Hello,

We supply small fabrication shops with ready-to-run MIG/MAG welding cells from our catalogue. We need a floor-mounted six-axis welding robot arm for them, about 300 a year. Please design the arm with its wire feeder and spool holder. The control cabinet and the welding source are ours.

The arm must reach 1,440 mm from its base axis to the centre of its wrist and carry 10 kg at the tool face. It should turn at least 150 degrees each way on its base, at 150 degrees a second or more, so that one arm serves two fixtures. The wire tip should return to a taught point within 0.1 mm. If the power fails, no joint may drop.

Complete, but without wire, it should weigh no more than 215 kg. Parked with the arm upright and the torch level, it must stay below 1.5 m. Our floor plates have four M16 anchors on a 300 mm square.

Our cabinet gives 220 V three-phase for the motors and 24 V. The mean draw over a welding cycle should stay within 2 kVA. The torch is a standard air-cooled 350 A type with a 24 mm cable. The source's lead is 70 mm² and 16 mm thick. Wire comes on 300 mm spools, 103 mm wide with a 50 mm bore, weighing up to 15 kg full.

The shops are dusty and full of spatter, so the arm itself must meet IP54. Cables near the torch must not catch on clamps and workpieces, and no welding current may find its way through the arm's bearings. Our customers have no robot technicians, so wearing parts should be reachable with hand tools.

Regards

# The design

**Lever arms at full stretch**

1. *Link lengths.* The shoulder lies 155 mm ahead of the base axis, the lower arm is 595 mm long, and the forearm line runs 200 mm above the elbow for 660 mm. That gives 155 + 595 + √(200² + 660²) = 1,440 mm. The tool face is 115 mm further out.

2. *Worst holding load.* With the arm stretched out level, the payload alone puts 10 × 9.81 × 1.40 = 137 N m on J2. With the links I estimate 536 N m at J2 and 188 N m at J3, to be confirmed by weighing.

3. *Elbow drive.* A parallel link would keep the J3 motor down at the turret, but a parallelogram cannot pass its dead points, and I want 235 degrees at the elbow. The motor therefore sits in the elbow. Its 3.4 kg cost 3.4 × 9.81 × 0.595 = 20 N m at J2, which is acceptable.

**Wire, torch cable and current**

4. *Spool and feeder.* A full spool on the elbow would add 15 × 9.81 × 0.595 = 88 N m at J2. Stacked on the feeder, it would also bring the height to about 1.6 m. The spool goes on the turret. The feeder stays behind the elbow, in line with the roll axis, so the torch cable is short and straight.

5. *Torch cable.* Slung outside the forearm, it would catch on fixtures. It runs through a guide tube of 25 mm bore in a hollow J4, between the prongs of a fork and through a hollow J6. A rotary plug at the feeder stops the wrist from wringing it.

6. *Welding lead.* Taken up through J1, the 16 mm lead would raise the filling of the 43 mm tube from 25% to 39% and twist with the rest. It enters by a panel plug in the turret's rear wall instead. The price is that the source's lead must hang in a free loop outside J1.

7. *Insulation.* A phenolic mount separates torch from wrist, and four acetal pillars separate feeder from elbow. The wire on the spool is live too, so its hub and the liner's fittings are plastic. Between feeder and elbow, about 80 mm of outlet, lug and torch plug would be bare live metal, so a slit silicone boot encloses them.

**Drives, joint by joint**

8. *J1.* A coaxial motor would block the cable way. The 2 kW motor stands off centre and drives a hollow cycloidal reducer through 24 and 76 teeth: 32.54 × 76/24 = 103:1. At 3,000 rpm that is 175°/s, and I rate it at 171. I estimate the stretched arm at 80 kg m², so the rated 490 N m gives 6 rad/s² and full speed in about 0.5 s.

9. *J2.* 2 kW, 105:1. The motor gives 6.4 × 105 = 672 N m before losses. The reducer is rated 412 N m for life and 1,029 at peak, so 536 N m is above its life rating. With only the 1.4 kg torch it is still about 536 − 137 + 20 = 419 N m, so the reducer's life stays open. Six M14 screws carry the output: 1,029 / (6 × 0.046) = 3.7 kN each at peak.

10. *J3.* 750 W, 105:1: 2.4 × 105 = 252 N m from the motor for 188 needed. The reducer is rated 167, peak 412.

11. *J4 and J5.* With the wrist bent square, the payload needs 98 × 0.115 = 11 N m, about 14 with the wrist's own weight. J4 (400 W, belt, hollow strain wave reducer) is rated 54 N m and J5 (200 W, belt, cup reducer) 33. Crossed-roller bearings inside the reducers carry J4 and the near side of J5.

12. *J6.* A 60 mm square motor beside the wrist's 41 mm cable bore would reach 80 mm from the axis, where the wrist is 55. The motor therefore sits in the forearm and drives two belts, a mitre pair and a 12:64 final gear, 35.6:1 in all. Rated torque is 15 N m, which holds 10 kg 150 mm off the axis. At the 30 N m peak the last teeth carry 30 / 0.032 = 940 N; their root and flank stresses are still to be worked out.

13. *Brakes.* Every motor has one. J2's holds 16 × 105 = 1,680 N m and J3's 4 × 105 = 420. At J4 to J6, belts stand between brake and joint; the 1.3 N m brakes hold 78, 114 and 46 N m there, for loads of about 14, 14 and 15.

**Leads that must twist**

14. *Through J1.* Three 12 mm trunks lie loose between a saddle in the base and a clamp in the turret, with the gas hose beside them. With about 0.77 m free, 170 degrees is 221 degrees per metre if the twist spreads evenly, where torsion cable bears 360.

15. *Through J4.* Only about 150 mm is available for 190 degrees. Each wrist lead sheds its jacket there and becomes two 3.5 mm strands. All four are coiled five turns round the guide tube, so J4 winds and unwinds them like a clock spring. The coil's radius moves between about 16 and 20 mm, inside the 15.75 to 20.75 available.

**Materials and making at 300 a year**

- Base, turret, lower arm: ductile iron, sand cast and milled. Cored castings give closed cable rooms and reducer seats in one piece.
- Elbow, forearm, wrist and their cast covers: aluminium A356, sand cast, because their weight hangs on J2 and J3. Sand needs draft, machining stock and thick floors that feed the bosses.
- Lids, plates, brackets and feeder case: sheet steel, cut and bent. The feeder's door is punched with its louvres.
- Gears: 42CrMo4, hobbed and induction hardened, with ground seats.
- Pulleys and J4's hollow shaft: 7075-T6, turned, with milled teeth.
- Other shafts, bearing rings, stops: C45, turned or milled. Liner, guide tube, collar, gland rings, pillars: acetal.
- Belly cover and feeder motor cover: moulded ABS. Spool guard: vacuum-formed polycarbonate.
- Bought: motors, reducers, bearings, mitre gears, belts, seals, connectors, wire drive, torch, insulating boot, spool hub.

**Building it up from the floor**

1. Screw the J1 reducer, with its centre gear, into the turret. Set both on the base and screw from below.
2. Fit the J1 motor, then the J2 reducer and motor, then the lower arm.
3. Build the elbow with its J3 and J4 drives on the bench and hang it on the arm.
4. Screw on the forearm, set the wrist between the prongs, then fit its gears, motors and belts.
5. Slide in the lead coil, plug in the wrist motors and close the forearm, then push the guide tube through from behind. Lay the trunks with J1 at zero, then close the other covers.
6. Add feeder, torch and spool holder, and close the boot over outlet and torch plug. Set each joint's zero with a gauge in its pair of 4 mm holes.

For service, the J1 motor lies under the turret lid, the wrist belts lie under two screwed covers, and the torch cable with its plug draws out through the guide tube once the boot is off.

**Check against the brief**

- Reach 1,440 mm: met.
- 10 kg: met for holding torque by estimate. J2 and J3 exceed their reducers' life ratings at full stretch, so long holds there shorten their life. Before release I must work that life out over the buyer's welding cycle, which isn't in yet, and fit larger reducers if it is too short.
- Turning 150° each way at 150°/s: met, 170° and 171°/s.
- 0.1 mm return: missed as it stands, and to be tested from one side. When J6 reverses, 0.06 mm of backlash at 32 mm radius becomes 0.14 mm at the contact tip, 72 mm off the axis. J1's spur gears add about 0.13 mm at full stretch when J1 reverses. Before release the buyer must confirm that the cabinet can bring each joint to a taught point always from the same side, in teaching too; otherwise the 0.1 mm is missed.
- No drop: met by the brakes while the belts are whole.
- 215 kg: to be confirmed by weighing. I estimate 191 kg.
- 1.5 m parked: met, 1,317 mm over the feeder's hinges.
- Anchors: met, 18 mm holes on a 300 mm square.
- Spools: met for size, with a 50 mm barrel 104 mm long in a 320 mm guard. The bracket's stress under 15 kg isn't shown and needs a sum.
- Supply: met for the 220 V motors and the 24 V brakes. The wire drive and gas valve are to take 24 V, 4 A from the welding source, which the buyer must confirm.
- 2 kVA mean: to be tested. The motors' ratings add up to 5.55 kW, so it depends on the cycle.
- IP54: to be tested, with covers bedded in gasket. The louvred feeder is outside this rating.
- No snagging at the torch: met from elbow to wrist with the wrist straight. How far the cable arches out between the prongs at the ends of J5's travel is to be tested. Behind the arm, the wire liner's loop stands out about 1.08 m from the base axis and needs room in the cell.
- No current through bearings: met by the insulation. The boot keeps hands off the live metal between feeder and elbow, and the source must be off before it is opened.
- Hand-tool service: met for covers, wrist belts and torch cable. To be tested for the J4 belt, the J4 coil and the J1 trunks, which mean taking part of the harness out.
- Other weak spots: the J1 trunks and the J4 coil are wearing parts whose life needs a cycle test. The arm's conduit bends to an estimated 65 mm radius at the ends of J2's travel; if its makers or the leads' ask for a larger one in motion, its bow must be lengthened. J4 has no hard stop, so it must not be turned past its range with the brake released. This hazard remains until a stop for its 380 degrees is added to the model.

design.py (build123d, millimetres) builds the pieces and their assembly, and ends with product, the parts list, where each made piece names the folder of its shop programs. Its other words: bodies: what moves as one, the first standing still; joins: how the copies of a body hold; joints: a tree, each at 0 in the pose drawn; couples: gears, screws, belts and cables; cables: drawn only; order: each copy with the way it comes from, and how far; show: about six seconds of the product at work; stands: false if it is held, hung or bolted down; mounted: what a wall, door or bench holds; yearly: how many are made in a year; spec: the ratings, loads, sizes and flows of such a product; drives: what moves each axis; tools: tool points with their payload; unit: two parts of one bought reducer or screw. Part 1 of 6:

FILE: design.py
"""Six-axis arc welding robot with a hollow wrist: 1,440 mm reach, 10 kg payload."""

import math
from functools import cache
from itertools import pairwise
from typing import NamedTuple

from build123d import *


# ---------------------------------------------------------------- kinds of feature
# A side is "+X" ... "-Z"; a level is a coordinate along that axis; a point across it is (y, z), (x, z) or (x, y).
PITCH = {3: 0.5, 4: 0.7, 5: 0.8, 6: 1.0, 8: 1.25, 10: 1.5, 12: 1.75, 14: 2.0, 20: 1.5, 25: 1.5}  # M20 and M25 are the fine threads of glands
CLEARANCE = {3: 3.4, 4: 4.5, 5: 5.5, 6: 6.6, 8: 9, 10: 11, 14: 15.5}
CAP_HEAD = {3: (5.5, 2.5), 4: (7, 3), 5: (8.5, 4), 6: (10, 5), 8: (13, 6), 10: (16, 8), 14: (21, 12)}  # across, key
BUTTON_HEAD = {3: (5.7, 1.65, 2), 4: (7.6, 2.2, 2.5), 5: (9.5, 2.75, 3)}  # across, high, key
LEAD_IN, EDGE_BREAK = 0.5, 0.4
RUN_OUT = 8  # an edge break stops so far short of a wall
STOCK = 2.5  # machining allowance on castings
DRAFT, MOULD_DRAFT = 1.5, 0.55
FIT = 0.04  # play of a pilot, taken off the shaft
TIGHT = 0.02  # of a bearing's inner ring on its shaft, k5
SLIDE, FLOAT = 0.02, 0.5  # play of a large bearing's outer ring in its H7 seat, and the room behind a ring that floats
PIN_PRESS = 0.02  # of a locating pin's shank, p6 in H7
BOND = 0.02  # play of a seat that takes retaining compound
PROUD = 0.3  # an outer ring stands so far over the seats of the washers that clamp it


def sign(side):
    return 1 if side[0] == "+" else -1


def spot(side, level, point=(0, 0)):
    u, v = point
    return Vector({"X": (level, u, v), "Y": (u, level, v), "Z": (u, v, level)}[side[-1]])


def way(side):
    return spot(side, sign(side))


def polar(radius, angle, centre=(0, 0)):
    return (centre[0] + radius * math.cos(math.radians(angle)), centre[1] + radius * math.sin(math.radians(angle)))


def ring(diameter, count, start=0):
    return [polar(diameter / 2, start + 360 * k / count) for k in range(count)]


def grid(us, vs):
    return [(u, v) for u in us for v in vs]


def turned(points, angle):
    c, s = polar(1, angle)
    return [(u * c - v * s, u * s + v * c, *rest) for u, v, *rest in points]


def shifted(points, by):
    return [(u + by[0], v + by[1], *rest) for u, v, *rest in points]


def box(u0, u1, v0, v1):
    return [(u0, v0), (u1, v0), (u1, v1), (u0, v1)]


def rounded(corners, radius=0, grow=0):
    """The circles that round a polygon given anticlockwise; a corner may carry its own radius."""
    circles = []
    for k, (u, v, *own) in enumerate(corners):
        here = Vector(u, v)
        come = (here - Vector(*corners[k - 1][:2])).normalized()
        go = (Vector(*corners[(k + 1) % len(corners)][:2]) - here).normalized()
        turn = 1 if come.cross(go).Z > 0 else -1
        r = own[0] if own else radius
        r = turn * max(r + turn * grow, 1.5) if r else 0
        centre = here + Vector(come.Y + go.Y, -come.X - go.X) * ((grow - r) / (1 + come.dot(go)))
        circles.append((centre.X, centre.Y, r))
    return circles


class Holes(NamedTuple):
    """Drilled from a side; tapped for the depth "thread", counterbored by "sink" (across, deep), or reamed H7; "pointed" keeps the drill's cone, and "lead" breaks the rim."""
    side: str
    level: float
    points: list
    d: float
    depth: float
    through: bool = False
    thread: float = 0
    sink: tuple = None
    reamed: bool = False
    pointed: bool = False
    lead: float = 0


class Bore(NamedTuple):
    """A round seat from its mouth to its floor, with a lead-in."""
    side: str
    centre: tuple
    d: float
    mouth: float
    floor: float
    lead: float = LEAD_IN


class Facing(NamedTuple):
    """A flat, milled inside an outline of circles, from "height" above its level."""
    side: str
    level: float
    circles: list
    height: float = STOCK + 1


class Screws(NamedTuple):
    """Like screws with their heads on a side, bearing at "head" and entering their thread at "seat"."""
    link: str
    side: str
    head: float
    seat: float
    pattern: list
    size: int
    length: int
    centre: tuple = (0, 0)
    standard: str = "ISO4762"

    @property
    def points(self):
        return shifted(self.pattern, self.centre)

    @property
    def grip(self):
        return abs(self.head - self.seat)

    def own(self, side, head):
        """The same screws as a round or flat piece sees them, about its own z axis."""
        return self._replace(side=side, head=head, seat=head - sign(side) * self.grip, centre=(0, 0))

    def cleared(self, sunk=0):
        sink = (CAP_HEAD[self.size][0] + 1, sunk) if sunk else None
        return Holes(self.side, self.head + sign(self.side) * sunk, self.points, CLEARANCE[self.size], self.grip + sunk, True, sink=sink)

    def tapped(self, through=0):
        run_out = math.ceil(4 * PITCH[self.size]) / 2
        thread = through or self.length - self.grip + run_out
        return Holes(self.side, self.seat, self.points, self.size, through or thread + run_out, bool(through), thread)


class Dowels(NamedTuple):
    """Pins that stand out of one piece toward a side, and clock the piece that lies on it at a level."""
    link: str
    side: str
    level: float
    pattern: list
    d: int
    centre: tuple = (0, 0)

    @property
    def points(self):
        return shifted(self.pattern, self.centre)

    @property
    def piece(self):
        """A single pin stands beside a pilot, so it is a diamond pin, which only clocks."""
        return "Dowel" if len(self.pattern) > 1 else "Large diamond pin" if self.d > 4 else "Small diamond pin"

    def holes(self, side):
        return Holes(side, self.level, self.points, self.d, self.d + 1, reamed=True, pointed=True)

    def own(self, side, level):
        """Their holes as a round or flat piece sees them, about its own z axis."""
        return self._replace(level=level, centre=(0, 0)).holes(side)


def zero_hole(side, level, point, depth=6):
    """One of two holes that lie across a joint; the mastering gauge enters both only at the joint's zero."""
    return Holes(side, level, [point], 4, depth, reamed=True, pointed=True)


class Turned(NamedTuple):
    """A round piece about z: its outside and its inside as steps (diameter, from, to)."""
    outside: list
    inside: list = ()
    edge: float = LEAD_IN


class Gear(NamedTuple):
    module: float
    teeth: int
    start: float
    end: float
    shift: float = 0
    backlash: float = 0.08

    @property
    def tip(self):
        return self.module * (self.teeth + 2 + 2 * self.shift)


class Motor(NamedTuple):
    """A housed servo motor: flange face at z = 0, shaft along +z; lengths of stator, brake and encoder."""
    frame: float
    flange: float
    pilot: float
    circle: float
    shaft: tuple
    rotor: float
    lengths: tuple
    encoder: float


class Cycloid(NamedTuple):
    """A solid-shaft cycloidal reducer: its flange seats on z = 0, the output faces +z."""
    flange: tuple
    spigot: tuple
    output: tuple
    hub: float


class Ring(NamedTuple):
    bore: float
    outside: float
    width: float


# ---------------------------------------------------------------- axes
SHOULDER_OFFSET, SHOULDER_HEIGHT = 155, 430
ARM_LENGTH, ELBOW_OFFSET, FOREARM_LENGTH = 595, 200, 660
SHOULDER = (SHOULDER_OFFSET, SHOULDER_HEIGHT)
ELBOW_AXIS = (0, ARM_LENGTH)  # on the lower arm
ROLL_AXIS = (0, ELBOW_OFFSET)  # on the elbow
J2_AT = Vector(SHOULDER_OFFSET, 0, SHOULDER_HEIGHT)
J3_AT = J2_AT + (0, 0, ARM_LENGTH)
J5_AT = J3_AT + (FOREARM_LENGTH, 0, ELBOW_OFFSET)
CENTRE = (0, 0)

# ---------------------------------------------------------------- bought units, catalogue sizes
MAIN_MOTOR = Motor(130, 10, 110, 145, (22, 37), 78, (78, 28, 28), 60)  # J1 and J2
ELBOW_MOTOR = Motor(80, 8, 70, 90, (19, 35), 46, (80, 30, 24), 56)
ROLL_MOTOR = Motor(60, 7, 50, 70, (14, 30), 34, (68, 26, 20), 44)
WRIST_MOTOR = Motor(60, 7, 50, 70, (11, 30), 34, (48, 28, 20), 44)  # J5 and J6
MOTOR_PILOT, MOTOR_SHOULDER = 3, 4
SHOULDER_REDUCER = Cycloid((190, 20), (160, 34), (135, 42), 36)  # RV-40E: sixteen M8 on 175, twice three M14
ELBOW_REDUCER = Cycloid((145, 18), (124, 29), (105, 36), 30)  # RV-20E: sixteen M6 on 135, twice three M10
KEYS = {10: (3, 1.4), 11: (4, 1.8), 14: (5, 2.3), 19: (6, 2.8), 22: (6, 2.8), 56: (5, 1.5)}  # shaft: width, height above it (DIN 6885; the hollow 56 takes a smaller key)
KEY_PLAY = 0.3  # over the key that a bought unit comes with
FLAT = 1  # depth of the flat that a set screw bears on
GEAR_BEARING, THIN_BEARING, SMALL_BEARING = Ring(80, 100, 10), Ring(65, 85, 10), Ring(8, 16, 5)
FLANGE_BEARING, SHAFT_BEARING = Ring(60, 90, 13), Ring(10, 26, 8)
WIDE_WASHER, SHIM = Ring(4.3, 12, 1), Ring(10.05, 16, 1)  # ISO 7093 and DIN 988
WAIST_SEAL = Ring(48, 62, 7)
CORD, FACE_GROOVE = 2, 1.55  # of the O-rings
CLAMP_STRAP, CLAMP_WIDTH = 1.5, 14  # of the saddles
BELT_PITCH, BELT_WIDTH, BELT_BACK, PULLEY_FACE = 5, 9, 1.7, 11  # HTD 5M
GROOVE_DEPTH, GROOVE_ROOT, GROOVE_TIP, GROOVE_FLARE = 2.2, 1.6, 0.5, 6  # of an HTD 5M pulley: depth, the two radii, and the flanks' angle


def pulley_d(teeth):
    return round(teeth * BELT_PITCH / math.pi - 1.14, 1)


def pulley_blank(teeth):
    """The tips are milled with the grooves."""
    return pulley_d(teeth) + 0.2


# ---------------------------------------------------------------- base
DRUM_R, DRUM_TOP_R, DRUM_TOP, DRUM_WALL = 158, 152, 152, 10
DRUM_FACE = DRUM_TOP - STOCK  # milled with the reducer's seat, so that the turret runs 4 clear of it
ANCHOR_PITCH, FOOT_R, FOOT_TOP = 300, 27, 24
UNDERSIDE, SKIRT_R = 3, 160  # the base stands on its four feet alone
ANCHORS = grid((-ANCHOR_PITCH / 2, ANCHOR_PITCH / 2), (-ANCHOR_PITCH / 2, ANCHOR_PITCH / 2))
FOOT = [(140, -45, 12), (ANCHOR_PITCH / math.sqrt(2), 0, FOOT_R), (140, 45, 12)]
FOOT_RIB = ([(143, 42, 13), (192, 25, 8)], [(143, 42, 8), (148, 41, 6)], 54)  # root, crest, height
BOX_REAR, BOX_HALF, BOX_LID, BOX_BLEND = -272, 106, 143, 80
BOX_SIDE = [(-290, -10), (-120, -10), (-120, 120), (-195, 120, 12), (-229, 137, 12), (-290, 137)]
BOX_ROOM = [(-256, 12), (-140, 12), (-140, 108), (-202, 108), (-232, 127), (-256, 127)]
BOX_ROOM_HALF = 94
BOX_WINDOW = rounded(box(-88, 88, 16, 122), 8)
BASE_LID = rounded(box(-264, -196, -94, 94), 6)
BASE_HATCH = rounded(box(-250, -210, -78, 78), 8)
DECK_TOP, DECK_SEAT, DECK_UNDER = 54, 52, 38
PEDESTAL_R, PEDESTAL_ROOM_R, BASE_FLOOR = 97, 80, 14
TUNNEL = box(-32, 32, 12, 36)
FLOOR_PLATE_D, FLOOR_RECESS = 198, 5
STOP_BLOCK, STOP_SEAT, STOP_HEIGHT = box(-192, -157, -14, 14), 122, 28
THIN_SHEET, PLATE, THICK_PLATE = 2, 3, 4
CONNECTOR_FACE = BOX_REAR - THICK_PLATE
CONNECTOR_PLATE = rounded(box(-102, 102, 5, 133), 5)
CONNECTORS = [(-25, 100), (-25, 42)]  # size 16B housings: power and brakes, encoders
CONNECTOR_CUT, CONNECTOR_HOLES = (86, 35), grid((-51.5, 51.5), (-16, 16))
WELDING_CABLE = 16  # 70 mm2
GLAND_THREAD, EARTH_AT, LUG_THICK = 25, (62, 100), 0.8
GAS_SUPPLY_AT, GAS_HOLE = (62, 72), 10.4
TRUNK = 12  # each of the three torsion cables through J1
TRUNK_CLAMP, TRUNK_CLAMP_AT = (25, 50), (-172, 0)  # bore, pitch of the screws; the trunks' last hold on the base
TRUNK_SEATS = shifted(ring(13.5, 3, 30), (TRUNK_CLAMP_AT[1], BOX_ROOM[0][1] + TRUNK_CLAMP[0] / 2))  # the saddle squeezes them together
BOARD, BOARD_AT, BOARD_POST, BOARD_THICK, STANDOFF_D = (38, 110), (-230, 0), 10, 1.6, 4.2
CELLS, CELL_PEGS, PEG_D = grid((-8.9, 8.9), (9.6,)), [(6, -2.75), (-6, -49.25)], 2.6  # plus poles of the two AA holders

WAIST_OUTPUT_SCREWS = Screws("base", "-Z", DECK_UNDER, DECK_SEAT, ring(118, 9), 10, 30)
FLOOR_SCREWS = Screws("base", "-Z", FLOOR_RECESS - THIN_SHEET, FLOOR_RECESS, ring(178, 6, 30), 5, 10, standard="ISO7380")
BASE_LID_SCREWS = Screws("base", "+Z", BOX_LID + THIN_SHEET, BOX_LID, grid((-256, -204), (-86, 86)), 4, 10)
STOP_SCREWS = Screws("base", "+Z", STOP_SEAT + 18, STOP_SEAT, grid((-183, -166), (0,)), 8, 30)
CONNECTOR_PLATE_SCREWS = Screws("base", "-X", CONNECTOR_FACE, BOX_REAR, grid((-95, 95), (14, 69, 124)), 5, 12, standard="ISO7380")
CONNECTOR_SCREWS = Screws("base", "-X", CONNECTOR_FACE - 5, CONNECTOR_FACE, [p for at in CONNECTORS for p in shifted(CONNECTOR_HOLES, at)], 4, 10)
EARTH_SCREW = Screws("base", "-X", CONNECTOR_FACE, CONNECTOR_FACE, [EARTH_AT], 6, 12)
BASE_EARTH_SCREW = Screws("base", "+Z", BOX_ROOM[0][1] + 2 * LUG_THICK, BOX_ROOM[0][1], [(-230, 72)], 6, 12)
TRUNK_CLAMP_SCREWS = Screws("base", "+Z", BOX_ROOM[0][1] + CLAMP_STRAP, BOX_ROOM[0][1], ring(TRUNK_CLAMP[1], 2, 90), 5, 10, TRUNK_CLAMP_AT)
BOARD_SCREWS = Screws("base", "-Z", BOX_LID + THIN_SHEET - BOARD_POST - BOARD_THICK, BOX_LID + THIN_SHEET - BOARD_POST, grid((-12, 12), (-50, 50)), 3, 8, BOARD_AT)
BASE_CLAMP_HOLES = Holes("+Z", DECK_TOP + STOCK, ring(82, 4, 45), 6.6, DECK_TOP - DECK_UNDER + 2 * STOCK, True)
ANCHOR_HOLES = Holes("+Z", FOOT_TOP, ANCHORS, 18, FOOT_TOP + STOCK, True, lead=EDGE_BREAK)  # M16 anchor bolts
DRAIN_AT, DRAIN_FACE, DRAIN_SINK = (-30, BASE_FLOOR + 5), 163, 2.5
DRAIN_HOLE = Holes("+X", DRAIN_FACE, [DRAIN_AT], 10, 22, True, 22)
GREASE_CHANNEL_AT, GREASE_CHANNEL_FACE, GREASE_BRIDGE_D = (-10, 44), 157, 19  # lets J1's old grease out from under the reducer
WAIST_GREASE_WAY = (GREASE_CHANNEL_AT[0], 58)
WAIST_GREASE_CHANNEL = Holes("+Y", GREASE_CHANNEL_FACE, [GREASE_CHANNEL_AT], 10, GREASE_CHANNEL_FACE - WAIST_GREASE_WAY[1] + 2, thread=13, pointed=True)
WAIST_DOWEL = Dowels("base", "+Z", DECK_SEAT, [polar(59, 20)], 6)
STOP_DOWELS = Dowels("base", "+Z", STOP_SEAT, grid((-174.5,), (-9, 9)), 6)  # the first takes the blow, the second keeps the block square
STOP_SLOT_TRAVEL = 1  # the second stands in a slot of the block, which takes up the error in their distance
WAIST_ZERO_AT = polar(DRUM_TOP_R - DRUM_WALL / 2, 55)

# ---------------------------------------------------------------- J1
WAIST_FLANGE = (222, 82, 102)  # hollow size 50 reducer: across, from, to
WAIST_CASE, WAIST_OUTPUT_D, WAIST_BORE = (182, 58, 118), 150, 52
WAIST_INPUT = (74, 90, 130)
TUBE_RING, TUBE_GROOVE = 48, (48.8, 6, 9)  # the O-ring that keeps the grease out of the cable way
CABLE_TUBE = Turned([(64 - FIT, 0, 3), (WAIST_BORE - 0.1, 3, 6), TUBE_GROOVE, (WAIST_BORE - 0.1, 9, 12), (WAIST_SEAL.bore, 12, 122)], [(43, 0, 122)], 0.3)
TUBE_FOOT = DECK_SEAT - CABLE_TUBE.outside[0][2]
GEAR_LEVEL = 128
CENTRE_GEAR, WAIST_PINION = Gear(2, 76, 0, 16), Gear(2, 24, 0, 18)
CENTRE_GEAR_BLANK = Turned([(CENTRE_GEAR.tip, 0, 16), (86, 16, 18), (GEAR_BEARING.bore + TIGHT, 18, 28)], [(WAIST_INPUT[0], 0, 2), (WAIST_BORE, 2, 23), (73, 23, 28)])
WAIST_PINION_BLANK = Turned([(WAIST_PINION.tip, 0, 18), (36, 18, 33)], [(MAIN_MOTOR.shaft[0], 0, 33)])
END_WASHER = Turned([(28, 0, 3)], [(6.6, 0, 3)], 0.3)
WAIST_MOTOR_ANGLE, WAIST_MOTOR_SEAT = 135, 165
WAIST_MOTOR_AT = polar(CENTRE_GEAR.module * (CENTRE_GEAR.teeth + WAIST_PINION.teeth) / 2, WAIST_MOTOR_ANGLE)
GEAR_ROOF, GEAR_BEARING_LEVEL = 147, 146
WAIST_CASE_SCREWS = Screws("turret", "-Z", WAIST_FLANGE[1], WAIST_FLANGE[2], ring(204, 8, 22.5), 10, 35)
CENTRE_GEAR_SCREWS = Screws("waist input", "+Z", GEAR_LEVEL + 23, WAIST_INPUT[2], ring(64, 6), 4, 30)
WAIST_MOTOR_SCREWS = Screws("turret", "+Z", WAIST_MOTOR_SEAT + MAIN_MOTOR.flange, WAIST_MOTOR_SEAT, ring(MAIN_MOTOR.circle, 4), 8, 20, WAIST_MOTOR_AT)
WAIST_PINION_SCREW = Screws("waist rotor", "-Z", GEAR_LEVEL - 3, GEAR_LEVEL, [CENTRE], 6, 16, WAIST_MOTOR_AT)

# ---------------------------------------------------------------- turret
DISC_R, DISC_UNDER, DISC_TOP = 181, 155, 177
DISC_LUGS, LUG = (0, 218), box(170, 205, -13, 13)
ZERO_FACE = -182
ZERO_PAD = box(-36, 36, ZERO_FACE - 2, -165)
TURRET_PARTING, CORE_JOINT, TURRET_DRAFT = 168, -22, 1.2  # the flask parts in the disc, and the two side cores meet in the upright
TURRET_BOSS_R, PINION_POCKET, TURRET_WALL, TURRET_BLEND = 114, (58, 112), 10, 5
MOTOR_ROOM = [(24, -72), (24, 79), (-57, 159), (-136, 159), (-168, 74, 20), (-196, 74), (-196, -72)]  # at its widest
ROOM_UNDER, REAR_RELIEF = 186, box(-260, -150, -140, 30)  # the rear overhang ends short of the J1 motor's recess
REAR_RIM, TOP_RIM, RIM_FRONT = 277, 303, 30
RIM_CREST = -100  # the rim falls at 45 degrees from behind the J1 motor
RIM_FOOT, SLOPE_PLAY = RIM_CREST - (TOP_RIM - REAR_RIM), 0.4  # the gasket fills the play under the lid's slope
SIDE_BOX = [(-106, 186), (75, 186), (142, 221), (142, 279), (90, 301), (-69, 301), (-94, 278), (-106, 278)]
SIDE_ROOM, SIDE_ROOM_STEP = [(-96, 196), (73, 196), (132, 227), (132, 272), (88, 291), (-63, 291), (-96, 260)], 36  # ahead of the step it runs back to the upright
SIDE_BOX_FACE, MOTOR_ROOM_FACE = -162, -82
SIDE_WINDOW = rounded(box(-66, 17, 205, 286), 12)
GROMMET_AT, GROMMET_TILT, GROMMET_HOLE = Vector(115.3, -128, 291.2), 23, 38
LEDGE, LEDGE_FACE = [(136, 225), (166, 245), (136, 279)], -110
GUSSET, GUSSET_FACE = [(20, 166), (144, 166), (154, 240), (20, 240)], -96
CHEEK, CHEEK_FACE = [(32, 294), (75, 294), (75, 368), (60, 368), (32, 308)], -74
UPRIGHT = [(32, 170), (142, 170), (225, 364), (238, 405), (238, 440), (150, 440), (56, 372), (32, 308)]
UPRIGHT_NEAR, UPRIGHT_FAR, UPRIGHT_SHELF = -32, 58, 361
MOTOR_BAY, MOTOR_BAY_CORNER = shifted(box(-130, 68, -69, 110), SHOULDER), 22
UPRIGHT_POCKET = [(43, 188), (136, 188), (202, 345), (60, 345), (43, 305)]
SHOULDER_SEAT, SHOULDER_MOTOR_SEAT, SHOULDER_BOSS_R = -50, 6, (96, 86)
SHOULDER_CABLE_HOLE = ((85, 245), GROMMET_HOLE)
GLAND_PLATE, GLAND_AT = rounded(box(-203, -151, 189, 275), 3), (-178, 232)
INLET_AT = (35, GLAND_AT[1])  # the welding current enters by the rear wall, so that it need not pass J1
INLET_STUB, INLET_STUD, INLET_WASHER = 18, (10, 14), Ring(10.5, 18, 1)  # the plug's insulating stub holds the lug clear of the wall
HARNESS_PLUG_HEIGHT, TRUNK_GRIP, TRUNK_GRIPS = 50, 8, grid((-21, -7, 7), (-9,))  # the plug's cable clamp is the trunks' first hold on the turret
SPOOL_PAD, SPOOL_PAD_FACE = box(-112, -38, TURRET_PARTING, 250), 174
STOP_PIN_AT, STOP_SPIGOT = (167, 0), (20, 6)  # the spigot takes the blow
STOP_PIN = Turned([(24, -22, 0), (STOP_SPIGOT[0] - FIT / 2, 0, STOP_SPIGOT[1])], [(17, -22, -11), (11, -11, STOP_SPIGOT[1])])
CONDUIT = 28
SMALL_CLAMP, LARGE_CLAMP = (18, 36), (CONDUIT + 2, 56)  # bore, pitch of the screws; the conduit slides in the large ones
COVER_CLAMP_AT, COVER_CLAMP_TILT = (35, 252), 110

STOP_PIN_SCREW = Screws("turret", "-Z", DISC_UNDER - 11, DISC_UNDER + STOP_SPIGOT[1] + 0.5, [STOP_PIN_AT], 10, 30)
TOP_LID_SCREWS = Screws("turret", "+Z", TOP_RIM + THIN_SHEET, TOP_RIM, [(-85, -77), (14, -77), (16, 94), (-70, 164)], 4, 10)
REAR_LID_SCREWS = Screws("turret", "+Z", REAR_RIM + THIN_SHEET, REAR_RIM, [(-176, -77), (-134, -77), (-176, 79), (-134, 164)], 4, 10)
SIDE_COVER_SCREWS = Screws("turret", "-Y", SIDE_BOX_FACE - PLATE, SIDE_BOX_FACE, [(45, 296), (136, 225), (15, 191), (-100, 192), (-100, 272)], 5, 12, standard="ISO7380")
GLAND_PLATE_SCREWS = Screws("turret", "-Y", MOTOR_ROOM_FACE - THIN_SHEET, MOTOR_ROOM_FACE, [(-162, 265), (-190, 201)], 6, 12)
TURRET_PLUG_SCREWS = Screws("turret", "-Y", SIDE_BOX_FACE - PLATE, SIDE_BOX_FACE, ring(36, 2, COVER_CLAMP_TILT), 5, 10, (7, 242), "ISO7380")
COVER_CLAMP_SCREWS = Screws("turret", "-Y", SIDE_BOX_FACE - PLATE - CLAMP_STRAP, SIDE_BOX_FACE, ring(SMALL_CLAMP[1], 2, COVER_CLAMP_TILT), 5, 10, COVER_CLAMP_AT)
SHOULDER_CASE_SCREWS = Screws("turret", "-Y", SHOULDER_SEAT - SHOULDER_REDUCER.flange[1], SHOULDER_SEAT, ring(175, 16), 8, 35, SHOULDER)
SHOULDER_MOTOR_SCREWS = Screws("turret", "+Y", SHOULDER_MOTOR_SEAT + MAIN_MOTOR.flange, SHOULDER_MOTOR_SEAT, ring(MAIN_MOTOR.circle, 4, 45), 8, 20, SHOULDER)
SHOULDER_INPUT_SCREW = Screws("shoulder rotor", "-Y", SHOULDER_MOTOR_SEAT - MAIN_MOTOR.shaft[1] - 12, SHOULDER_MOTOR_SEAT - MAIN_MOTOR.shaft[1], [CENTRE], 6, 25, SHOULDER)
TURRET_CLAMP_HOLES = Holes("+Z", DISC_TOP, [(60, 150), (125, 105), (-128, -108)], 9, DISC_TOP - DISC_UNDER + STOCK, True, lead=EDGE_BREAK)
WAIST_GREASE_PORTS = Holes("+Z", DISC_TOP, [(-54, -58), (8, -60)], 10, DISC_TOP - GEAR_ROOF + 1, thread=12)  # fill and vent, under the lid
SHOULDER_VENT = Holes("+Y", SHOULDER_MOTOR_SEAT, shifted([(0, 73)], SHOULDER), 10, 21, True, 21)  # over the motor
ZERO_HOLES = Holes("-Y", ZERO_FACE, grid((-20, 20), (165,)), 6, 13, thread=10, lead=EDGE_BREAK)
TURRET_ZEROS = [zero_hole("+Z", DISC_TOP, WAIST_ZERO_AT, DISC_TOP - DISC_UNDER + 1.5)._replace(through=True, pointed=False), zero_hole("-X", SHOULDER_OFFSET - 95, (-40, SHOULDER_HEIGHT - 17), 7)]  # J1 and J2

# ---------------------------------------------------------------- lower arm, about J2
ARM_OUTLINE = [(0, 0, 84), (238, 158, -200), (817, 330, -800), (156, 492, -120), (*ELBOW_AXIS, 66), (2310, 190, 2400)]
ARM_INNER, ARM_PARTING, ARM_WALL, ARM_EDGE = -80, -87, 7, 12
ARM_CROWN = [(-123, -100), (-152, 25), (-169, 150), (-169, 470), (-139, 590), (-116, 680)]  # the outer face: y, z
ARM_WINDOWS = [[(0, 0, 73), (-29, 113, 33)], [(-16, 514, 31), (*ELBOW_AXIS, 56)]]
ARM_HUBS = [(CENTRE, 72, -112), (ELBOW_AXIS, 54, -100)]  # centre, radius, face
ARM_LUG, ARM_LUG_SPAN = box(-116, -80, 134, 178), (-132, ARM_PARTING)
ARM_DOG = (77, 95, 214, 270, -54)  # radii, angles and crest of the J3 stop
ARM_PADS, ARM_PAD_FACE = [(-29, 190), (-24, 446)], -170
ARM_PAD_HALF, ARM_PAD_R, ARM_PAD_THICK = 18, 10, 6.5  # the pads are cored from inside, to keep the wall even
BRACKETS = [((-14, 14), -128, 1), ((-10, 607), -113, -1)]  # clamp's place, seat, and the way the bracket points
BRACKET_REACH, BRACKET_PITCH, BRACKET_THICK = 78, 36, 5
BRACKET = [(-36, -10), (36, -10), (36, 10), (27, 22), (27, 87), (-27, 87), (-27, 22), (-36, 10)]
SWIVEL_THICK, SWIVEL_PLAY = 5, 0.4  # the large saddles turn to follow the conduit, which slides in them
SWIVEL_BUSH = Turned([(10, 0, BRACKET_THICK + SWIVEL_PLAY), (18, BRACKET_THICK + SWIVEL_PLAY, 7.2)], [(CLEARANCE[5], 0, 7.2)], 0.2)
SWIVELS = [(name, at, seat - BRACKET_THICK - SWIVEL_PLAY) for name, (at, seat, _) in zip(("lower swivel", "upper swivel"), BRACKETS)]
BUFFER_PAD = (36, 44, 6)
SHOULDER_FACE = SHOULDER_SEAT - SHOULDER_REDUCER.output[1]
ELBOW_SEAT = -48
ELBOW_FACE = ELBOW_SEAT - ELBOW_REDUCER.output[1]
SHOULDER_OUTPUT_SCREWS = Screws("lower arm", "-Y", ARM_HUBS[0][2], SHOULDER_FACE, [p for a in (0, 180) for p in turned([(39, -27), (43, 0), (39, 27)], a)], 14, 40)
ELBOW_OUTPUT_SCREWS = Screws("lower arm", "-Y", ARM_HUBS[1][2], ELBOW_FACE, [p for a in (0, 180) for p in turned([(29, -20), (32, 0), (29, 20)], a)], 10, 30, ELBOW_AXIS)
GREASE_WAYS = [(0, -50), (0, 38)]  # about J2 and J3, between the screws: the reducers' outputs are open there
GREASE_PORTS = [Holes("-Y", s.head, shifted([at], s.centre), 10, s.grip, True, s.grip) for at, s in zip(GREASE_WAYS, (SHOULDER_OUTPUT_SCREWS, ELBOW_OUTPUT_SCREWS))]
HUB_RING, PORT_RING = 30, 12  # bores of the O-rings round an output's middle and round its grease way
BRACKET_SCREWS = [Screws("lower arm", "-Y", seat - BRACKET_THICK, seat, ring(BRACKET_PITCH, 2), 5, 12, (x, z + up * BRACKET_REACH), "ISO7380") for (x, z), seat, up in BRACKETS]
LARGE_CLAMP_SCREWS = [Screws(name, "-Y", back - SWIVEL_THICK - CLAMP_STRAP, back - SWIVEL_THICK, ring(LARGE_CLAMP[1], 2), 5, 6, at) for name, at, back in SWIVELS]
SWIVEL_SCREWS = [Screws(name, "+Y", back + SWIVEL_BUSH.outside[-1][2], back, [CENTRE], 5, 12, at, "ISO7380") for name, at, back in SWIVELS]
ARM_CLAMP_SCREWS = Screws("lower arm", "-Y", ARM_PAD_FACE - CLAMP_STRAP, ARM_PAD_FACE, [p for at in ARM_PADS for p in shifted(ring(SMALL_CLAMP[1], 2), at)], 5, 8)
BUFFER_PAD_AT = (-110, 156)
BUFFER_PAD_SCREWS = Screws("lower arm", "-X", ARM_LUG[0][0] - 2, ARM_LUG[0][0], ring(22, 2, 90), 5, 10, BUFFER_PAD_AT, "ISO7380")
ARM_CLAMP_HOLES = Holes("+Y", ARM_INNER, [(-40, 124), (-18, 124), (-14, 489), (8, 506)], 6.6, ARM_WALL + 1, True, lead=EDGE_BREAK)  # they hold the casting on the mill, and drain the arm
LUG_HOLES = Holes("-Y", ARM_LUG_SPAN[0], grid((-99,), (146, 166)), 5, 12, thread=9, lead=EDGE_BREAK)
ARM_DOWELS = [Dowels("lower arm", "-Y", SHOULDER_FACE, [(0, 50)], 6), Dowels("lower arm", "+Y", ELBOW_FACE, [(0, -38)], 6, ELBOW_AXIS)]
ARM_ZEROS = [zero_hole("-X", -83, (-90, -17), 7), zero_hole("-X", -65, (-90, ARM_LENGTH + 13), 7)]  # J2 and J3

# ---------------------------------------------------------------- elbow, about J3
STRUT = [(-66, -62, 62), (64, -62, 24), (243, 117, 24), (243, 190, 20), (100, 190, 20), (100, 112, 26), (68, 90, 26), (-66, 90, 20)]
STRUT_NEAR, STRUT_FAR, STRUT_EDGE, ELBOW_WALL = -42, 50, 16, 6
ELBOW_BOSS_R, ELBOW_MOTOR_SEAT, ELBOW_MOTOR_POCKET = 74, -2, 112
BARREL_R, BARREL_REAR, BARREL_FRONT = 78, 92, 251
ROLL_MOTOR_AT, BULGE_R = (110, ELBOW_OFFSET), 52
BARREL = [(*ROLL_AXIS, BARREL_R), (*ROLL_MOTOR_AT, BULGE_R)]
BULKHEAD, ROLL_SEAT = (128, 142), 215
SIDE_CAP_AT, SIDE_CAP_SEAT = (167, 189), -90
SIDE_CAP = rounded(shifted(box(-74, 74, -80, 80), SIDE_CAP_AT), 50)
SIDE_CAP_SHAPE = [(0, 0), (9, -0.5), (20, -9), (28, -25)]  # height, growth of the outline
REAR_CAP_SHAPE = [(0, 0), (9, -0.5), (15, -5.5), (20, -12)]
CAP_WALL = 4
TOP_PADS, TOP_PAD_HALF, TOP_PAD_LEVEL = (147, 212), 46, 281
ELBOW_LUG, ELBOW_LUG_FACE = [(147, 71), (198, 73), (178, 120), (128, 120)], -92
ELBOW_LUG_POCKET = [(150, 78), (188, 79), (176, 108), (139, 108)]  # cores the lug out from the strut's hollow
ELBOW_EYE = (22, -77, 9)
DECK, DECK_LEVEL = box(-52, 24, -42, 42), 88
BUFFERS, BUFFER_SEAT = [polar(86, 56), polar(86, 3)], -44
BUFFER_SPIGOT = (12, 5)  # takes the blow
BUFFER = Turned([(BUFFER_SPIGOT[0] - FIT, -BUFFER_SPIGOT[1], 0), (18, 0, 24)], [(6.6, -BUFFER_SPIGOT[1], 16), (11, 16, 24)])
STRUT_CABLE_HOLE = ((108, 58), GROMMET_HOLE)
BULKHEAD_CABLE_HOLE = ((-58, ELBOW_OFFSET), 24)
SOCKET_WINDOW, SOCKET_PAD_FACE = ((228, ELBOW_OFFSET), GROMMET_HOLE), 163  # the J4 motor is plugged in through it
GLAND_RING = Turned([(36 - 2 * FIT, -4, 0), (66, 0, 5), (44, 5, 9)], [(31, -4, 9)])
REAR_PLUG_AT, REAR_GAS_AT, PLUG_THREAD = (-45, 176), (-45, 212), 20

ELBOW_CASE_SCREWS = Screws("elbow", "-Y", ELBOW_SEAT - ELBOW_REDUCER.flange[1], ELBOW_SEAT, ring(135, 16), 6, 30)
ELBOW_MOTOR_SCREWS = Screws("elbow", "+Y", ELBOW_MOTOR_SEAT + ELBOW_MOTOR.flange, ELBOW_MOTOR_SEAT, ring(ELBOW_MOTOR.circle, 4, 45), 5, 16)
ELBOW_INPUT_SCREW = Screws("elbow rotor", "-Y", ELBOW_MOTOR_SEAT - ELBOW_MOTOR.shaft[1] - 12, ELBOW_MOTOR_SEAT - ELBOW_MOTOR.shaft[1], [CENTRE], 6, 25)
BUFFER_SCREWS = Screws("elbow", "-Y", BUFFER_SEAT - 16, BUFFER_SEAT + BUFFER_SPIGOT[1] + 0.5, BUFFERS, 6, 35)
SIDE_CAP_SCREWS = Screws("elbow", "-Y", SIDE_CAP_SEAT - 7, SIDE_CAP_SEAT, [(0, 73), (0, -73), *grid((-63, 63), (-47, 47))], 4, 16, SIDE_CAP_AT)
REAR_CAP_SCREWS = Screws("elbow", "-X", BARREL_REAR - 7, BARREL_REAR, [*(polar(72, a) for a in (80, 140, 220, 280)), *(polar(47, a, (ROLL_MOTOR_AT[0], 0)) for a in (-75, 75))], 4, 16, ROLL_AXIS)
SIDE_RING_SEAT, REAR_RING_SEAT = SIDE_CAP_SEAT - SIDE_CAP_SHAPE[-1][0], BARREL_REAR - REAR_CAP_SHAPE[-1][0]
SIDE_RING_SCREWS = Screws("elbow", "-Y", SIDE_RING_SEAT - 2, SIDE_RING_SEAT, ring(55, 6, 30), 3, 8, SIDE_CAP_AT)
REAR_RING_SCREWS = Screws("elbow", "-X", REAR_RING_SEAT - 2, REAR_RING_SEAT, ring(55, 6, 30), 3, 8, ROLL_AXIS)
ELBOW_VENT = Holes("+Y", ELBOW_MOTOR_SEAT, [(0, 48)], 10, 17, True, 17)  # over the motor
TOP_PAD_HOLES = Holes("+Z", TOP_PAD_LEVEL, grid(TOP_PADS, (-36, 36)), 6, 11, thread=8, lead=EDGE_BREAK)
ELBOW_ZEROS = [zero_hole("-X", -74, (-40, 13), 7), zero_hole("+Z", TOP_PAD_LEVEL, (TOP_PADS[1], 0))]  # J3 and J4

# ---------------------------------------------------------------- J4
ROLL_FLANGE, ROLL_SPIGOT, ROLL_OUTPUT = (142, 20), (110, 15), (110, 41)  # hollow size 32 strain wave reducer
ROLL_BORE, ROLL_HUB = 50, (56, -40)
TORCH_CABLE, PASSAGE = 24, 45  # the cable, and its way through J4 and J6
ROLL_PULLEYS, ROLL_BELT_LEVEL = (40, 48), 111
HOLLOW_SHAFT = Turned([(pulley_blank(ROLL_PULLEYS[1]), 0, PULLEY_FACE), (80, PULLEY_FACE, 13), (70, 13, 17), (THIN_BEARING.bore + TIGHT, 17, 28), (63, 28, 87)], [(ROLL_HUB[0], 0, 87)])
# The torch cable has a tube of its own. The two wrist leads lie greased between that tube and the liner, held by their jackets at one end in the tube's collar and at the other in the liner's web
WRIST_LEAD, LEAD_ANGLES = 8, (270, 215)  # J5's and J6's, round the axis
STRAND, STRAND_GAP, STRAND_BEND = 3.5, 0.2, 18  # between these holds a lead has no jacket, and is two loose strands: one for motor and brake, one screened for the encoder
COIL_R, COIL_TURNS = 18, 5  # the four strands are wound side by side round the tube; J4 closes and opens this coil, and so does not wring them
GUIDE_TUBE, GUIDE_START, LINER_START = Turned([(CONDUIT, 0, 376)], [(TORCH_CABLE + 1, 0, 376)], 0.3), 62, 109
LEAD_R, LINER_LENGTH = (CONDUIT + PASSAGE) / 4, ROLL_SEAT + ROLL_OUTPUT[1] - LINER_START
ROLL_LINER = Turned([(48, 0, LINER_LENGTH), (58.1, LINER_LENGTH, LINER_LENGTH + 3)], [(PASSAGE, 0, LINER_LENGTH - 1), (CONDUIT + 1, LINER_LENGTH - 1, LINER_LENGTH + 3)])
LEAD_COLLAR = Turned([(54, 0, 4)], [(CONDUIT - 0.1, 0, 4)])
COLLAR_LEVEL = LINER_START - 1 - LEAD_COLLAR.outside[0][2]
LEAD_HOLES = ring(14, 2, 290)  # in the bulkhead's clamp
LEAD_NOTCHES = [turned([(CONDUIT / 2 - 1, 0, WRIST_LEAD / 2), (LEAD_R, 0, WRIST_LEAD / 2)], angle) for angle in LEAD_ANGLES]
ROLL_PLATE = [(-36, -48), (-10, -44), (31, -31), (44, -7), (44, 7), (31, 31), (-10, 44), (-36, 48)]
SLOT_TRAVEL = 3
ROLL_CASE_SCREWS = Screws("elbow", "+X", ROLL_SEAT + ROLL_FLANGE[1], ROLL_SEAT, ring(130, 12, 15), 5, 30, ROLL_AXIS)
ROLL_PLATE_SCREWS = Screws("elbow", "-X", BULKHEAD[0] - PLATE, BULKHEAD[0], [(-26, -39), (-26, 39), (37.5, 0)], 4, 12, ROLL_MOTOR_AT)
ROLL_MOTOR_SCREWS = Screws("elbow", "-X", BULKHEAD[0] - PLATE, BULKHEAD[0], ring(ROLL_MOTOR.circle, 4, 45), 4, 10, ROLL_MOTOR_AT, "ISO7380")
ROLL_BEARING_SCREWS = Screws("elbow", "-X", BULKHEAD[0] - WIDE_WASHER.width, BULKHEAD[0] + PROUD, ring(94, 3), 4, 10, ROLL_AXIS, "ISO7380")  # their washers clamp the outer ring

# ---------------------------------------------------------------- forearm, about the wrist centre
PRONG = [(-358, 1, 26), (-190, -505, -480), (0, 0, 55), (-225, -418, 500), (-358, 56, 26)]
FORK_GAP, TRAY_FLOOR, PRONG_FACE, FOREARM_WALL = 48, 54, 78, 5  # half widths
TRAY_STOCK = 2.5  # the cast floor stands above the milled seats, thick enough to feed the bosses
TRAY_CAST = TRAY_FLOOR + TRAY_STOCK
ROOT_SEAT = ROLL_SEAT + ROLL_OUTPUT[1] - FOREARM_LENGTH
ROOT_REAR, ROOT_INSIDE, ROOT_R = ROOT_SEAT - 3, -390, 73
ROOT_BORE, ROOT_PAD_D = 54, 89  # the heads of J4's screws bear on a pad, which is faced from behind through the bore
CHIN, CHIN_HALF = [(-395, -56), (-382, -56), (-322, -20), (-395, -20)], 60
CHIN_RIB = [(-388, -41, 6), (-350, -38, 3)]
ROOF_END, ROOF_CORNER, ROOF_UNDER = -208, 22, 77
ROOF_PAD, ROOF_PAD_TOP = [(-236, -18, 6), (-236, 18, 6)], 87
FORK_RELIEF = (-85, 55.5)  # where the far prong steps back from the wrist, and to what half width
COVER_SHAPE = [(0, 0), (7, -0.4), (22, -23)]
COVER_PATTERN = [(-212, 76), (-114, 65), (-26, 53), (-378, 27), (-320, -19), (-230, -19), (-128, -23), (-44, -40)]
COVER_SCREWS = {side: Screws("forearm", side, sign(side) * (PRONG_FACE + 5), sign(side) * PRONG_FACE, [(x, 76), *COVER_PATTERN], 4, 12) for side, x in (("-Y", -320), ("+Y", -282))}
BELLY = [(ROOT_INSIDE + 1, -66), (-366, -63), (-350, -46), (-286, -27), (-231, -27)]
BELLY_PAD_D, BELLY_SEAT = 16, FORK_GAP - 1.5  # pads carry the belly cover, and leave room for its seal
BELLY_WALL, BELLY_HALF, BELLY_RIM, BELLY_CABLE_HOLE = 3, BELLY_SEAT - 0.1, -4, (36, CENTRE)
BELLY_ROUND, BELLY_CORNER = 1.5 * BELLY_WALL, 3  # round the floor, a wall less inside; in the upright corners, which stay square outside for the seal
BELLY_NOTCH = [(BELLY[0][0] - 30, -45), (BELLY[0][0] + 5, -45), (BELLY[0][0] + 33, BELLY_RIM), (BELLY[0][0] - 30, BELLY_RIM)]  # clears the screws of J4's output
BELLY_SEAL_SQUEEZE = 0.7
BELLY_SEAL = [(ROOT_INSIDE - BELLY_SEAL_SQUEEZE, -52), (-379, -52), (-332, -24.5), (-229.5, -24.5), (-229.5, ROOF_UNDER + 0.4), (-235.5, ROOF_UNDER + 0.4), (-235.5, -20.5), (-333, -20.5), (-380, -48), (ROOT_INSIDE - BELLY_SEAL_SQUEEZE, -48)]
BELLY_SCREWS = {side: Screws("forearm", side, sign(side) * (BELLY_SEAT + 6), sign(side) * BELLY_SEAT, [(-342, -11), (-252, -11)], 4, 12) for side in ("-Y", "+Y")}
ROLL_OUTPUT_SCREWS = Screws("forearm", "+X", ROOT_INSIDE, ROOT_SEAT, ring(78, 8, 22.5), 6, 25)
ROLL_DOWEL = Dowels("forearm", "+X", ROOT_SEAT, [(0, -47)], 6)
FOREARM_ZEROS = [hole._replace(lead=EDGE_BREAK) for hole in (zero_hole("+Z", ROOT_R, (-400, 0)), zero_hole("-Z", -55.5, (0, 63)))]  # J4 and J5

# ---------------------------------------------------------------- J5 and the belts of J6
WRIST_MOTORS = {"-Y": (-266, 45), "+Y": (-333, 45)}  # J5 drives the near prong, J6 the far one
WRIST_PLATE = [(-31, -48), (31, -48), (31, -12), (47, -4), (47, 14), (31, 22), (31, 30), (-31, 30)]
WRIST_PLATE_SCREWS = {side: Screws("forearm", side, sign(side) * (TRAY_FLOOR + PLATE), sign(side) * TRAY_FLOOR, [(-20, -41), (20, -41), (39, 5)], 4, 8, at, "ISO7380") for side, at in WRIST_MOTORS.items()}
WRIST_MOTOR_SCREWS = {side: Screws("forearm", side, sign(side) * (TRAY_FLOOR + PLATE), sign(side) * TRAY_FLOOR, ring(WRIST_MOTOR.circle, 4, 45), 4, 10, at, "ISO7380") for side, at in WRIST_MOTORS.items()}
BEND_PULLEYS, TWIST_PULLEYS = (16, 28), (18, 48, 16, 40)
INNER_BELT, OUTER_BELT = 61, 75  # where the pulleys' teeth begin
BEND_SEAT, BEND_FLANGE, BEND_SPIGOT, BEND_OUTPUT = -58, (93, 10), (72, 9), (52, 22)  # size 20 strain wave reducer, cup type: across, and how far from its seat
BEND_BODY, BEND_WAVE_D = (70, -19, 16), 49
BEND_FACE = BEND_SEAT + BEND_OUTPUT[1]
BEND_CASE_SCREWS = Screws("forearm", "-Y", BEND_SEAT - BEND_FLANGE[1], BEND_SEAT, ring(82, 8, 22.5), 5, 20)
BEND_OUTPUT_SCREWS = Screws("wrist", "+Y", BEND_FACE + 7, BEND_FACE, ring(32, 8, 22.5), 6, 16)  # from inside the wrist's slot
BEND_DOWEL = Dowels("wrist", "-Y", BEND_FACE, [(22, 0)], 4)
SHAFT_D, SHAFT_END, SMALL_SEAT, SHAFT_SEAT = SHAFT_BEARING.bore, 93, SMALL_BEARING.outside + BOND, SHAFT_BEARING.outside + BOND
KEY_LENGTH, KEYSEAT_DEPTH = 10, 1.8
KEY_TOP = SHAFT_D / 2 - KEYSEAT_DEPTH + KEYS[SHAFT_D][0]

IDLER_AT, IDLER_SEAT = (-202, 25), TRAY_FLOOR + THICK_PLATE
IDLER_PLATE = [(-56, -30), (-42, -34), (56, -22), (56, 22), (-14, 14), (-56, -16)]
IDLER_PLATE_SCREWS = Screws("forearm", "+Y", IDLER_SEAT, TRAY_FLOOR, [(-46, -24), (47, -14), (47, 13)], 4, 10, IDLER_AT, "ISO7380")
IDLER_AXLE = Turned([(11, 0, 3), (SMALL_BEARING.bore, 3, 28)], [], 0.3)
IDLER_PULLEY = Turned([(80, -1.5, 0), (pulley_blank(TWIST_PULLEYS[1]), 0, PULLEY_FACE), (30, PULLEY_FACE, 14), (pulley_blank(TWIST_PULLEYS[2]), 14, 25)], [(SMALL_SEAT, -1.5, 5), (13, 5, 20), (SMALL_SEAT, 20, 25)], 0.3)
IDLER_END_SCREW = Screws("forearm", "+Y", IDLER_SEAT + 28 + 0.8, IDLER_SEAT + 28, [CENTRE], 4, 8, IDLER_AT, "ISO7380")
TRUNNION_BEARING_LEVEL = 58
PRONG_BOSSES = {"-Y": BEND_SEAT - 3, "+Y": TRUNNION_BEARING_LEVEL + THIN_BEARING.width + 1}  # as cast

# ---------------------------------------------------------------- wrist, about its centre
WRIST_R, WRIST_FRONT, CHEEK_R = 54, 83, 40
NEAR_CHEEK, FAR_CHEEK = STOCK - FORK_GAP, FORK_RELIEF[1] - STOCK  # clear of the fork's cast faces
WRIST_SHAPE = [(0, 10), (42, 10), (WRIST_R, 40), (WRIST_R, WRIST_FRONT + STOCK), (0, WRIST_FRONT + STOCK)]
WRIST_SLOT, THROAT = box(-60, 34, -23, 15), 41
BELL_MOUTH = [(26, box(-22.5, 14.5, -42, 42), 14), (39, box(-20.5, 18.5, -27, 27), 17), (49, box(-20, 20, -20, 20), 19.5)]  # eases the torch cable round J5
GEAR_FLOOR, GEAR_FACE, FLANGE_BEARING_LEVEL = 59, 16, 89
PINION_START, PINION_BEARINGS = 12, (26, GEAR_FLOOR - SHAFT_BEARING.width)
OUTPUT_GEAR, TWIST_PINION = Gear(1, 64, GEAR_FLOOR + 2, GEAR_FLOOR + 2 + GEAR_FACE, -0.4, 0.03), Gear(1, 12, GEAR_FLOOR - PINION_START, 66, 0.4, 0.03)
PINION_AT = (OUTPUT_GEAR.module * (OUTPUT_GEAR.teeth + TWIST_PINION.teeth) / 2, 0)
PINION_SHAFT = Turned([(SHAFT_D + TIGHT / 2, 0, TWIST_PINION.start), (TWIST_PINION.tip, TWIST_PINION.start, TWIST_PINION.end)], [], 0.3)
BEARING_GAP = PINION_BEARINGS[1] - PINION_BEARINGS[0] - SHAFT_BEARING.width  # spacer and sleeve are alike, which gives the pair its preload
LONG_SPACER, BEARING_SLEEVE = (Turned([(outside, 0, BEARING_GAP)], [(bore, 0, BEARING_GAP)], 0.2) for outside, bore in ((14.5, 10.2), (25.9, 21)))
MITRE_MODULE, MITRE_TEETH, MITRE_FACE, MITRE_BACKLASH = 1.5, 20, 7, 0.015  # a lapped pair, each set to its mounting distance by a shim
MITRE_FRONT, MITRE_BACK, MITRE_HUB = 11.5, PINION_BEARINGS[0] - SHIM.width, 20  # from the apex
CHAMBER_D, CHAMBER_FLOOR, CHAMBER_HATCH = 48, 18, 44  # a driver reaches J5's screws through the hatch
CHAMBER_CAP = Turned([(CHAMBER_HATCH - 0.2, WRIST_SLOT[2][1], CHAMBER_FLOOR), (CHAMBER_D - 2 * BOND, CHAMBER_FLOOR, 21), (19, 21, CHAMBER_FLOOR + SMALL_BEARING.width)], [], 0.3)
MITRE_COLLAR, MITRE_BEARING_LEVEL, MITRE_SHAFT_END = PINION_AT[0] + MITRE_FRONT, PINION_AT[0] + MITRE_BACK + SHIM.width, 90.5
MITRE_SHAFT = Turned([(SMALL_BEARING.bore, CHAMBER_FLOOR, 23), (SHAFT_D, 23, 47), (13, 47, MITRE_COLLAR), (SHAFT_D, MITRE_COLLAR, MITRE_SHAFT_END)], [], 0.3)
TRUNNION = Turned([(CHAMBER_D - FIT, -3, 0), (THIN_BEARING.bore + TIGHT, 0, 15), (70, 15, 18), (34, 18, 21)], [(42, -3, 3), (SHAFT_SEAT, 3, 19), (22, 19, 21)], 0.3)
NIP = 0.2  # left open, so that the screws clamp the rings of the flange's bearing
GEAR_SEAL, SEAL_SLEEVE, SLEEVE_LEVEL = Ring(45, 52, 4), Ring(40, 45, 17), 51  # the seal turns with the gear, on a sleeve that stands in the wrist
SEAL_SLEEVE_RING = Turned([(SEAL_SLEEVE.outside, 0, SEAL_SLEEVE.width)], [(SEAL_SLEEVE.bore, 0, SEAL_SLEEVE.width)])
GEAR_SEAL_END, SLEEVE_END, HUB_END = OUTPUT_GEAR.start + GEAR_SEAL.width, SLEEVE_LEVEL + SEAL_SLEEVE.width, 99 - NIP
OUTPUT_GEAR_BLANK = Turned(
    [(OUTPUT_GEAR.tip, OUTPUT_GEAR.start, OUTPUT_GEAR.end), (60, OUTPUT_GEAR.end, 87), (OUTPUT_GEAR.tip, 87, FLANGE_BEARING_LEVEL), (FLANGE_BEARING.bore - FIT / 4, FLANGE_BEARING_LEVEL, HUB_END)],
    [(GEAR_SEAL.outside, OUTPUT_GEAR.start, GEAR_SEAL_END), (SEAL_SLEEVE.outside + 2, GEAR_SEAL_END, SLEEVE_END + 1), (SEAL_SLEEVE.bore + 1, SLEEVE_END + 1, HUB_END)], 0.3,
)
RING_D, RING_SEAM, RING_FRONT, FLANGE_FACE = 110, 92, 105, 115
SEAT_RING = Turned([(78 - FIT / 2, WRIST_FRONT - 2, WRIST_FRONT), (RING_D, WRIST_FRONT, RING_SEAM)], [(70, WRIST_FRONT - 2, 87), (82, 87, FLANGE_BEARING_LEVEL), (FLANGE_BEARING.outside, FLANGE_BEARING_LEVEL, RING_SEAM)])
CAP_RING = Turned([(RING_D, RING_SEAM + NIP, RING_FRONT)], [(FLANGE_BEARING.outside, RING_SEAM + NIP, 102), (82, 102, RING_FRONT)])
TOOL_FLANGE = Turned([(FLANGE_BEARING.bore - FIT, 99, 102), (68, 102, 106), (86, 106, FLANGE_FACE)], [(PASSAGE, 99, 108), (62, 108, FLANGE_FACE)])
TORCH_MOUNT = Turned([(62 - FIT, FLANGE_FACE - 2.5, FLANGE_FACE), (84, FLANGE_FACE, 123), (66, 123, 146), (62, 146, 167), (66, 167, 175)], [(PASSAGE, FLANGE_FACE - 2.5, 140), (50, 140, 175)])
TORCH_SET_SCREWS = (150, 171)
TRUNNION_SCREWS = Screws("wrist", "+Y", FAR_CHEEK + 15, FAR_CHEEK, [polar(28, hand * a) for a in (45, 99, 153) for hand in (1, -1)], 4, 25)
RING_PATTERN = ring(99, 16, 11.25)  # the four over the cheeks end in the seat ring
RING_SCREWS = Screws("wrist", "+X", RING_FRONT, WRIST_FRONT, [p for p in RING_PATTERN if abs(p[0]) < -NEAR_CHEEK], 4, 30)
CAP_RING_SCREWS = Screws("wrist", "+X", RING_FRONT, RING_SEAM, [p for p in RING_PATTERN if abs(p[0]) > -NEAR_CHEEK], 4, 20)
PINION_BEARING_SCREWS = Screws("wrist", "+X", GEAR_FLOOR + WIDE_WASHER.width, GEAR_FLOOR - PROUD, ring(34, 2, 90), 4, 10, PINION_AT, "ISO7380")  # their washers clamp the outer rings
PINION_END_SCREW = Screws("twist pinion", "-X", MITRE_FRONT - WIDE_WASHER.width, PINION_START, [PINION_AT], 4, 10, standard="ISO7380")
MITRE_END_SCREW = Screws("mitre shaft", "+Y", MITRE_SHAFT_END + 0.5 + WIDE_WASHER.width, MITRE_SHAFT_END, [CENTRE], 4, 10, standard="ISO7380")
FLANGE_SCREWS = Screws("flange", "+X", 108, HUB_END, ring(52.5, 8, 22.5), 4, 20)
TORCH_SCREWS = Screws("flange", "+X", 123, FLANGE_FACE, ring(74, 6), 4, 16)
TORCH_DOWEL = Dowels("flange", "+X", FLANGE_FACE, [(0, 37)], 4)
WRIST_GREASE_PORTS = [Holes("-X", -CHEEK_R - 0.5, [PINION_AT], 10, 18, True, 18), Holes("-Z", -WRIST_R, [(69, 0)], 10, 21, True, 12)]  # fill, which also lets a driver reach the pinion's screw, and outlet
WRIST_ZERO = zero_hole("-Z", -CHEEK_R - 0.5, (0, 46))  # J5
